Mills, feed plants and plastics processors need to keep nails, wire ends and wear chips out of their machines. They want a round magnetic grate that bolts level at a hopper outlet or machine inlet and takes iron out of powder, grain, pellets or liquid falling through it. These places have no electrical supply.

An operator unbolts the grate, wipes it clean by hand and refits it. Product and washing water reach every outside surface, which must not rust. A damaged bar must be replaceable on site with hand tools.

The grate bolts by one face to an existing flange, 300 mm outside with a 260 mm opening. The flange takes eight M8 bolts on a 280 mm circle, at 0, 62, 90, 118, 180, 242, 270 and 298 degrees. The grate's other side is open.

We expect to sell 300 a year. The maker is a small metal fabrication shop that works in short batches and can spend no more than €3,000 on dedicated tooling.

| Target or limit | Value |
|---|---|
| Depth from the flange face | 40 mm at most |
| Mass, for one person to lift | 5 kg at most |
| Opening left free for product, seen from above | 50% at least |
| Clear gap between neighbouring bars | 45 mm at most |
| Peak field on the bars' surface | 7,000 gauss at least |
| Product temperature | up to 80 °C |
| Sealing of anything water would harm | IP67 |
| Product lying on the grate | 300 N |
| Hand pull on any one bar, any direction | 200 N |
| Factory cost | €450 at most |

## Design

**What the opening allows**

With no supply at the outlet, the field has to come from permanent magnets. Neodymium corrodes, so every magnet must be sealed in. The grate is therefore a set of closed magnetic bars on a ring that matches the flange, and the first question is how many bars and how thick.

The opening is 531 cm², and half of it must stay free. Four 25 mm bars at 64 mm pitch leave gaps of 64 − 25 = 39 mm and cover about 212 cm², so 60% stays free. Five bars at 50 mm pitch cover about 267 cm², just over half, and need more magnets, which I expect to be the dearest item. Three bars at the permitted 45 mm gap leave a 47.5 mm strip between each outer bar and the wall. With the bars running towards the groups of three bolts, an odd number also puts the middle bar's feet on the middle bolts. Four it is.

Thicker bars would reach further. But 32 mm bars with 30 mm magnets raise the magnets from 2.1 to 3.6 kg, which alone brings the grate to about 5.6 kg, over the limit. A second, staggered row would cover the gaps of the first, but the ring, a gap and two rows come to about 60 mm against 40. That leaves a single row, with weaker places.

**Alternate poles, and the lengths they dictate**

Inside each bar I stack magnets 23 mm in diameter and 17 mm long, each turned end for end against the last, with a 2.5 mm soft-steel disc between like poles. The disc gathers flux from two faces of 415 mm² each and sends it out through a rim of 181 mm². The bar thus carries a band of strong field every 19.5 mm. One long magnet would work only at its ends.

Every tenth of a millimetre between disc and product costs field. The tube is 304 stainless, with a 23.4 mm bore and a 0.8 mm wall, so the disc's rim lies 1.0 mm below the surface. I estimate over 10,000 gauss at the inner poles and about 5,500 at the two end poles of each bar.

I want an even number of magnets, so that both ends of a bar have the same pole and it works either way round. The feet must also land on a ring face only 20 mm wide. For the middle bars, twelve magnets give a length of 266.5 mm. Ten would put the feet inside the opening and fourteen outside the ring. For the outer bars, eight give 188.5 mm; six barely reach the ring and ten overhang its rim. So there are two lengths but one magnet size: 40 magnets a grate, 12,000 a year of one bought part. I choose grade N45M, because the magnets in an opposed stack push to demagnetise each other and the product may be at 80 °C.

**Holding a bar so that it can come out**

Welding the bars to the ring would save the screws, but a damaged bar would have to be ground out, and the welder would be working beside magnets. Instead each bar sits between two upright lugs, with one countersunk M6 x 12 screw at each end and nothing proud to catch a hand. An M8 head is about 18 mm across, too much for a 19 mm lug.

Ring and lugs are laser cut from the same 4.76 mm 304 plate, which needs no tooling. The countersink takes 3.25 mm of the lug and leaves a 1.5 mm land; in 3 mm plate it would go right through. The bar's axis is 18 mm above the ring, which leaves 5.5 mm under the bar for wiping. Total depth is 4.76 + 18 + 12.5 = 35.3 mm.

At 6 Nm a screw clamps with about 6 / (0.2 × 0.006) = 5,000 N. At a friction coefficient of 0.15 that holds 750 N, well over the 244 N at a bar's end, from a 200 N pull there and half of a long bar's 88 N of product. A food-grade thread locker guards against shaking.

A long bar carries about 88 N of the 300 N of product. With a 200 N pull at mid-span as well, the bending moment is 200 × 266.5/4 + 88 × 266.5/8 = 16,300 Nmm. The tube's section modulus is 357 mm³, so the stress is 46 MPa against 205 MPa yield, without counting on the stack.

The lug's foot is the tighter place. It has one 3 mm fillet along its outer edge, and a wipe along the bar bends it with an 18 mm lever. A frame welded too wide would add to that as the screws pull it shut, so I weld the lugs against dummy bars and true them until each bar slides in with 0.05 mm of play at most. With the ring bolted rigidly, I estimate 194 MPa in the weld when both effects act together, against the plate's 205 MPa. A loaded bar's bending also turns the feet; that must be added to the sum, and the weld tested, before release.

**Closing a tube full of magnets**

A plug with a gasket would need something to keep it tight. I weld a plug into each end instead. Its thread is blind, so the screw opens no path to the magnets. The plug's spigot presses into a bored seat with 0.03 mm interference and holds the repelling stack until a laser seam closes the joint. The seam is 3 mm from the bar's end, and a 2.5 mm disc also lies between plug and magnet. At 10 J/mm, the 78.5 mm seam puts 785 J into a 49 g plug and warms it by about 32 K, to 52 °C in a 20 °C shop, which magnets chosen for 80 °C can stand.

The lengths of 12 magnets and 13 discs add up with their scatter, so a shim under the closing plug is picked to suit each stack. The nominal play left is 0.24 mm, and the discs' plating takes up part of it.

**Making and assembling**

The tubes are cold-drawn 25.4 x 1 stock, sawn, faced, bored for the plugs, ground to 25 mm and polished. Plugs are turned from 304 bar. At 13,200 a year the discs are the one piece worth a press tool; they are blanked, ground to thickness and zinc plated. Magnets, screws and filler rod are bought.

The frame is welded first, with no magnets near to deflect the arc, then blasted and passivated. Each tube gets its first plug, which is welded in empty. Discs and magnets are rammed in through a non-magnetic guide, the shim is picked, and the second plug is pressed in and welded. The seams are dressed and leak tested.

A pole finder sorts the bars into north-ended and south-ended, and they are marked. They drop in between their lugs alternately, so that opposite poles face each other across the gaps, and the eight screws go in last.

**Against the brief**

- Flange fit: met. The ring is 300/260 mm, with eight 9 mm holes on 280 mm at the given angles.
- Depth: met, 35.3 mm of 40.
- Mass: met, 4.1 kg of 5.
- Free opening: met, about 60% against 50%.
- Gap between bars: met, 39 mm of 45.
- Field of 7,000 gauss: to be tested. The inner poles should pass; the end poles, at an estimated 5,500, fall short. If the buyer wants 7,000 there too, the stack's ends must change.
- 80 °C: to be tested. I estimate that about 5% of a magnet, at its rims, weakens there.
- IP67: to be tested. About 2 mm of metal remains behind each blind hole.
- 300 N of product and 200 N by hand: the tubes pass by calculation; the lug welds are to be recalculated and tested, with little margin.
- Bar replacement: not shown yet. Spares must have the right end pole and be made to the dummy bars' length, which needs a tolerance to suit the 0.05 mm play. With the grate unbolted, two screws and a 4 mm key free any bar.
- Rust: stainless steel on every outside surface should meet it; the crevices at the lugs' feet and the bars' ends are to be tested.
- Cost and tooling: not costed. Parts, labour and tools must be priced against €450 and €3,000 before release. Four bars instead of five, one magnet size, one plate for ring and lugs, and a single press tool serve them.

Some weak spots stay open. Midway between bars the field is only about 330 gauss opposite the poles and nil between them, and I estimate that 9.5% of the opening lies under 300 gauss. About 8 mm at each end of a bar, inside the stream, is dead. The unwelded side of each lug's foot is a crevice, so this is no hygienic-grade grate. Nothing but the marking stops a fitter from swapping a north-ended bar for a south-ended one; bar ends and lugs that fit only their own kind would. Whether the weak field and the crevices will do is a question for the buyer, not yet answered.

design.py (build123d, millimetres) builds the pieces and their assembly, and ends with product, the parts list, where each made piece names the folder of its shop programs. Its other words: bodies: what moves as one, the first standing still; joins: how the copies of a body hold; order: each copy with the way it comes from, and how far; stands: false if it is held, hung or bolted down; mounted: what a wall, door or bench holds; carries: the load of its use; yearly: how many are made in a year; spec: the ratings, loads, sizes and flows of such a product.

FILE: design.py
"""Round magnetic grate: four sealed magnet rods, screwed between lugs on a flange ring."""
from build123d import *


# Flange ring
PLATE_T = 4.76  # ring and lugs, 3/16 inch stock plate
RING_D = 300
RING_BORE = 260
BOLT_CIRCLE = 280
BOLT_HOLE_D = 9  # clearance for M8 mounting bolts, ISO 273 medium
BOLT_SPREAD = 28  # degrees between the three holes at each end of the rods
BOLT_ANGLES = [0, 180] + [end + k * BOLT_SPREAD for end in (90, 270) for k in (-1, 0, 1)]

# Screw, ISO 10642 M6 x 12
SCREW_D = 6
SCREW_PITCH = 1
SCREW_L = 12  # enters the plug 7.3
HEAD_D = 13.44  # to the sharp corner of the cone
HEAD_RIM_D = 12.5
HEAD_ANGLE = 90
KEY_AF = 4
KEY_DEPTH = 2.5

# Lug
LUG_W = 19
AXIS_H = 18  # rod axis above the ring
LUG_HOLE_D = 7  # clearance for M6, ISO 273 coarse
SINK_D = 13.5  # seat for the ISO 10642 M6 head
BEAD_LEG = 3  # fillet weld along the outer foot

# Magnet stack: like poles face each other across every pole disc.
# It is rated 7,000 gauss peak on the tube, and 80 C. The inner poles give over 10,000, the two end poles half of that.
# Midway between rods the field peaks at about 330 gauss opposite the poles, and falls to nil between them.
CORE_D = 23  # magnets (+0/-0.1) and pole discs
MAGNET_L = 17
MAGNET_EDGE = 0.2
DISC_T = 2.5  # ground on both faces, so that the strip's scatter doesn't add up
POLE_PITCH = MAGNET_L + DISC_T
LONG_MAGNETS = 12  # even, so both ends have the same pole and a rod works either way round
SHORT_MAGNETS = 8
SHIM_T = 0.76  # under the closing plug, picked from gauges 0.3 to 1.21 to suit the loaded stack
END_PLAY = 0.2  # set by the shim; the discs' plating takes about half

# Rod
ROD_D = 25
ROD_PITCH = 64
TUBE_BORE = 23.4  # cold-drawn 25.4 x 1 tube, ordered by its bore within 0.15 and plug gauged
SEAT_D = 23.6  # H7, bored in each end for the plug
SEAT_L = 12
SEAT_RAMP = 0.5  # leads the stack from the seat into the bore
SEAT_EDGE = 0.1  # deburred only, so that the wall butts on the plug's rim

# End plug
PLUG_L = 14.5  # leaves 2 of metal behind the drill's point
RIM_T = 3  # keeps the seam clear of the chamfer
RIM_CHAMFER = 1
SPIGOT_D = SEAT_D + 0.03  # light press fit: centres the plug, backs the seam and holds the stack until it is welded
SHOULDER_R = 0.1
LEAD_IN = 0.5
THREAD_DEPTH = 8  # full thread
TAP_DEPTH = THREAD_DEPTH + 2 * SCREW_PITCH  # with the lead of a bottoming tap
TAP_DRILL_D = SCREW_D - SCREW_PITCH
DRILL_DEPTH = TAP_DEPTH + 1.5 * SCREW_PITCH  # blind, so the rod stays sealed

AXIS_Z = PLATE_T + AXIS_H
ON_FLOOR = (Align.CENTER, Align.CENTER, Align.MIN)


def stack_length(magnets):
    return magnets * POLE_PITCH + DISC_T


def rod_length(magnets):
    return round(stack_length(magnets) + SHIM_T + END_PLAY + 2 * PLUG_L, 1)


def tube_length(magnets):
    return rod_length(magnets) - 2 * RIM_T


def make_flange_ring():
    with BuildPart() as ring:
        with BuildSketch():
            Circle(RING_D / 2)
            Circle(RING_BORE / 2, mode=Mode.SUBTRACT)
        extrude(amount=PLATE_T)
        with Locations([Rot(Z=angle) * Pos(BOLT_CIRCLE / 2, 0, PLATE_T) for angle in BOLT_ANGLES]):
            Hole(BOLT_HOLE_D / 2)
    return ring.part


def make_lug():
    """The origin is on the rod's axis, in the face that the rod bears on."""
    with BuildPart() as lug:
        with BuildSketch():
            Circle(LUG_W / 2)
            Rectangle(LUG_W, AXIS_H, align=(Align.CENTER, Align.MAX))
        extrude(amount=PLATE_T)
        with Locations((0, 0, PLATE_T)):
            CounterSinkHole(LUG_HOLE_D / 2, SINK_D / 2, counter_sink_angle=HEAD_ANGLE)
    return lug.part


def make_weld_bead():
    """The filler metal as it lies after welding; the origin is in the corner between lug and ring."""
    with BuildPart() as bead:
        with BuildSketch(Plane.YZ):
            Polygon((0, 0), (BEAD_LEG, 0), (0, BEAD_LEG), align=None)
        extrude(amount=LUG_W / 2, both=True)
        with BuildSketch(Plane.XZ):  # the bead runs out round at both ends
            SlotOverall(LUG_W, 2 * BEAD_LEG)
        extrude(amount=-BEAD_LEG, mode=Mode.INTERSECT)
    return bead.part


def make_tube(magnets):
    end = tube_length(magnets) / 2
    with BuildPart() as tube:
        with BuildSketch(Plane.XZ):
            Polygon((TUBE_BORE / 2, 0), (ROD_D / 2, 0), (ROD_D / 2, end), (SEAT_D / 2, end),
                    (SEAT_D / 2, end - SEAT_L), (TUBE_BORE / 2, end - SEAT_L - SEAT_RAMP), align=None)
        revolve(axis=Axis.Z)
        chamfer(tube.edges().group_by(Axis.Z)[-1].sort_by(SortBy.RADIUS)[0], SEAT_EDGE)
        mirror(about=Plane.XY)
    return tube.part


def make_long_tube():
    return make_tube(LONG_MAGNETS)


def make_short_tube():
    return make_tube(SHORT_MAGNETS)


def make_end_plug():
    """The outer face is at z = 0. The rim stops on the tube's end, and the spigot's tip stops the stack."""
    with BuildPart() as plug:
        with BuildSketch():
            Circle(ROD_D / 2)
        extrude(amount=-RIM_T)
        with BuildSketch():
            Circle(SPIGOT_D / 2)
        extrude(amount=-PLUG_L)
        tip, shoulder, face = (level.sort_by(SortBy.RADIUS) for level in plug.edges().filter_by(GeomType.CIRCLE).group_by(Axis.Z))
        fillet(shoulder[0], SHOULDER_R)
        chamfer(tip, LEAD_IN)
        chamfer(face, RIM_CHAMFER)
        Hole(TAP_DRILL_D / 2, DRILL_DEPTH)
        CounterSinkHole(SCREW_D / 2, SCREW_D / 2 + LEAD_IN, THREAD_DEPTH, counter_sink_angle=90)
    return plug.part


def make_pole_disc():
    with BuildPart() as disc:
        with BuildSketch():
            Circle(CORE_D / 2)
        extrude(amount=DISC_T)
    return disc.part


def make_shim():
    with BuildPart() as shim:
        with BuildSketch():
            Circle(CORE_D / 2)
        extrude(amount=SHIM_T)
    return shim.part


def make_magnet():
    """Sintered neodymium N45M, which bears the opposed stack at 80 C; nickel plated, with north at +z."""
    with BuildPart() as magnet:
        Cylinder(CORE_D / 2, MAGNET_L, align=ON_FLOOR)
        chamfer(magnet.edges().filter_by(GeomType.CIRCLE), MAGNET_EDGE)
    return magnet.part


def make_screw():
    with BuildPart() as screw:
        with BuildSketch(Plane.XZ):
            head_h = (HEAD_D - SCREW_D) / 2
            rim_h = (HEAD_D - HEAD_RIM_D) / 2
            Polygon((0, 0), (0, -SCREW_L), (SCREW_D / 2, -SCREW_L), (SCREW_D / 2, -head_h),
                    (HEAD_RIM_D / 2, -rim_h), (HEAD_RIM_D / 2, 0), align=None)
        revolve(axis=Axis.Z)
        chamfer(screw.edges().group_by(Axis.Z)[0], 0.6 * SCREW_PITCH)
        with BuildSketch():
            RegularPolygon(KEY_AF / 2, 6, major_radius=False)
        extrude(amount=-KEY_DEPTH, mode=Mode.SUBTRACT)
    return screw.part


# The rods from left to right: the middle of each, with z along it toward the front, and its magnets
COUNTS = [SHORT_MAGNETS, LONG_MAGNETS, LONG_MAGNETS, SHORT_MAGNETS]
RODS = [(Pos((i - 1.5) * ROD_PITCH, 0, AXIS_Z) * Rot(X=90), n) for i, n in enumerate(COUNTS)]
# Each rod's rear and front end, with z pointing out of it
ENDS = [rod * Rot(Y=turn) * Pos(Z=rod_length(n) / 2) for rod, n in RODS for turn in (180, 0)]
# The middle of each stack, which the shim sets back
STACKS = [(rod * Pos(Z=-SHIM_T / 2), n) for rod, n in RODS]
DISCS = [stack * Pos(Z=(k - n / 2) * POLE_PITCH - DISC_T / 2) for stack, n in STACKS for k in range(n + 1)]
# Each magnet is reversed against its neighbours in the rod, and against those across the gaps
MAGNETS = [stack * Pos(Z=(k + 0.5) * POLE_PITCH) * Rot(Y=180 * ((i + k) % 2)) * Pos(Z=-MAGNET_L / 2)
           for i, (stack, n) in enumerate(STACKS) for k in range(-n // 2, n // 2)]
SHIMS = [stack * Pos(Z=stack_length(n) / 2) for stack, n in STACKS]
LUG_FOOT = Pos(0, -AXIS_H, PLATE_T)
SCREW_SEAT = Pos(Z=PLATE_T - (SINK_D - HEAD_D) / 2)

if __name__ == "__main__":
    lug, plug, disc, magnet, screw = make_lug(), make_end_plug(), make_pole_disc(), make_magnet(), make_screw()
    long_tube, short_tube, bead, shim = make_long_tube(), make_short_tube(), make_weld_bead(), make_shim()
    assembly = Compound(children=[
        Location() * make_flange_ring(),  # Flange ring-1
        *[end * lug for end in ENDS],  # Lug
        *[end * LUG_FOOT * bead for end in ENDS],  # Weld bead
        *[rod * long_tube for rod, n in RODS if n == LONG_MAGNETS],  # Long tube
        *[rod * short_tube for rod, n in RODS if n == SHORT_MAGNETS],  # Short tube
        *[end * plug for end in ENDS],  # End plug
        *[place * disc for place in DISCS],  # Pole disc
        *[place * shim for place in SHIMS],  # Shim
        *[place * magnet for place in MAGNETS],  # Magnet
        *[end * SCREW_SEAT * screw for end in ENDS],  # Screw
    ])

TUBES = ["Short tube-1", "Long tube-1", "Long tube-2", "Short tube-2"]
LUGS = [f"Lug-{i + 1}" for i in range(len(ENDS))]
BEADS = [f"Weld bead-{i + 1}" for i in range(len(ENDS))]
STAINLESS = "stainless steel 304"
UP, FRONT, REAR = [0, 0, 1], [0, -1, 0], [0, 1, 0]


def rod_steps(i):
    """The rear plug is welded in, the stack is rammed in from the front, and the front plug is pressed in after it."""
    before, magnets = sum(COUNTS[:i]), COUNTS[i]
    stack = [f"Pole disc-{before + i + 1}"]
    for k in range(before + 1, before + magnets + 1):
        stack += [f"Magnet-{k}", f"Pole disc-{k + i + 1}"]
    stack += [f"Shim-{i + 1}"]
    return [
        {"put": [TUBES[i]]},
        {"put": [f"End plug-{2 * i + 1}"], "from": REAR, "travel": 2 * PLUG_L},
        *[{"put": [copy], "from": FRONT, "travel": rod_length(magnets)} for copy in stack],
        {"put": [f"End plug-{2 * i + 2}"], "from": FRONT, "travel": 2 * PLUG_L},
    ]


product = {
    "name": "Magnetic grate separator, 300 mm, four rods",
    "yearly": 300,
    "pieces": {
        "Flange ring": {"folder": "flange_ring", "material": STAINLESS, "finish": "bead-blasted stainless steel"},
        "Lug": {"folder": "lug", "material": STAINLESS, "finish": "bead-blasted stainless steel"},
        "Long tube": {"folder": "long_tube", "material": STAINLESS, "finish": "polished stainless steel"},
        "Short tube": {"folder": "short_tube", "material": STAINLESS, "finish": "polished stainless steel"},
        "End plug": {"folder": "end_plug", "material": STAINLESS, "finish": "polished stainless steel"},
        "Pole disc": {"folder": "pole_disc", "material": "steel DC01", "finish": "zinc steel"},
        "Shim": {"folder": "shim", "material": STAINLESS, "finish": "stainless steel"},
        # Only the filler rod is bought: the bead takes its shape as it is melted in
        "Weld bead": {"bought": "TIG filler rod ER308L 1.6", "material": STAINLESS, "finish": "bead-blasted stainless steel"},
        "Magnet": {"bought": f"MAGNET {CORE_D}x{MAGNET_L}", "material": "sintered neodymium N45M", "finish": "nickel", "grams": 53},
        "Screw": {"bought": f"ISO10642 M{SCREW_D}x{SCREW_L}", "material": STAINLESS, "finish": "stainless steel"},  # A2-70, tightened to 6 Nm
    },
    "bodies": {"grate": []},
    "joins": [
        # One TIG fillet along the outer foot of each lug, which fuses lug, ring and filler
        *[[name, "Flange ring-1", "weld"] for name in LUGS + BEADS],
        *[[bead, lug, "weld"] for bead, lug in zip(BEADS, LUGS)],
        # Pressed home, then a laser seam all round, 1 deep through the wall into the spigot, dressed flush and leak tested.
        # At 10 J/mm at most, the seam's whole heat warms the plug by 32 K, so the nearest magnet stays under 60 C
        *[[f"End plug-{2 * i + end}", tube, join] for i, tube in enumerate(TUBES) for end in (1, 2) for join in ("press", "weld")],
        # Food-grade thread locker, medium strength, against shaking and galling; a key still undoes it
        *[[f"Screw-{i + 1}", f"End plug-{i + 1}", "glue"] for i in range(len(ENDS))],
    ],
    "order": [
        {"put": ["Flange ring-1"]},
        # The lugs are screwed to dummy rods of the rods' own length, welded, and trued until each rod slides in
        # with 0.05 of play at most, so the screws don't spring the frame. Rods are fitted with the ring unbolted
        {"put": LUGS, "from": UP, "travel": 30},
        {"put": BEADS, "from": UP, "travel": 30},
        *[{"group": f"rod {i + 1}", "steps": rod_steps(i)} for i in range(len(RODS))],
        # A pole finder tells the rods with north ends from those with south ends; they are marked, and go in alternately
        *[{"put": [f"@rod {i + 1}"], "from": UP, "travel": 40} for i in range(len(RODS))],
        {"put": [f"Screw-{2 * i + 1}" for i in range(len(RODS))], "from": REAR, "travel": 2 * SCREW_L},
        {"put": [f"Screw-{2 * i + 2}" for i in range(len(RODS))], "from": FRONT, "travel": 2 * SCREW_L},
    ],
    "carries": [{"on": TUBES, "newtons": 300}],  # product standing on the rods
    "stands": False,
    "mounted": ["Flange ring-1"],  # bolted to the outlet in use; off it, the grate lies on its ring
    "spec": {
        "size": [RING_D, RING_D, 35], "grams": 4100, "ip": 67,  # IP67: the rods
        "mates": [["Flange ring-1", f"PCD {BOLT_CIRCLE}"]],
        "loads": [  # a hand that wipes along a rod, pulls it sideways, or lifts by it
            {"on": tube, "newtons": 200, "way": way} for tube in TUBES[:2] for way in (FRONT, [1, 0, 0], UP)],
    },
}
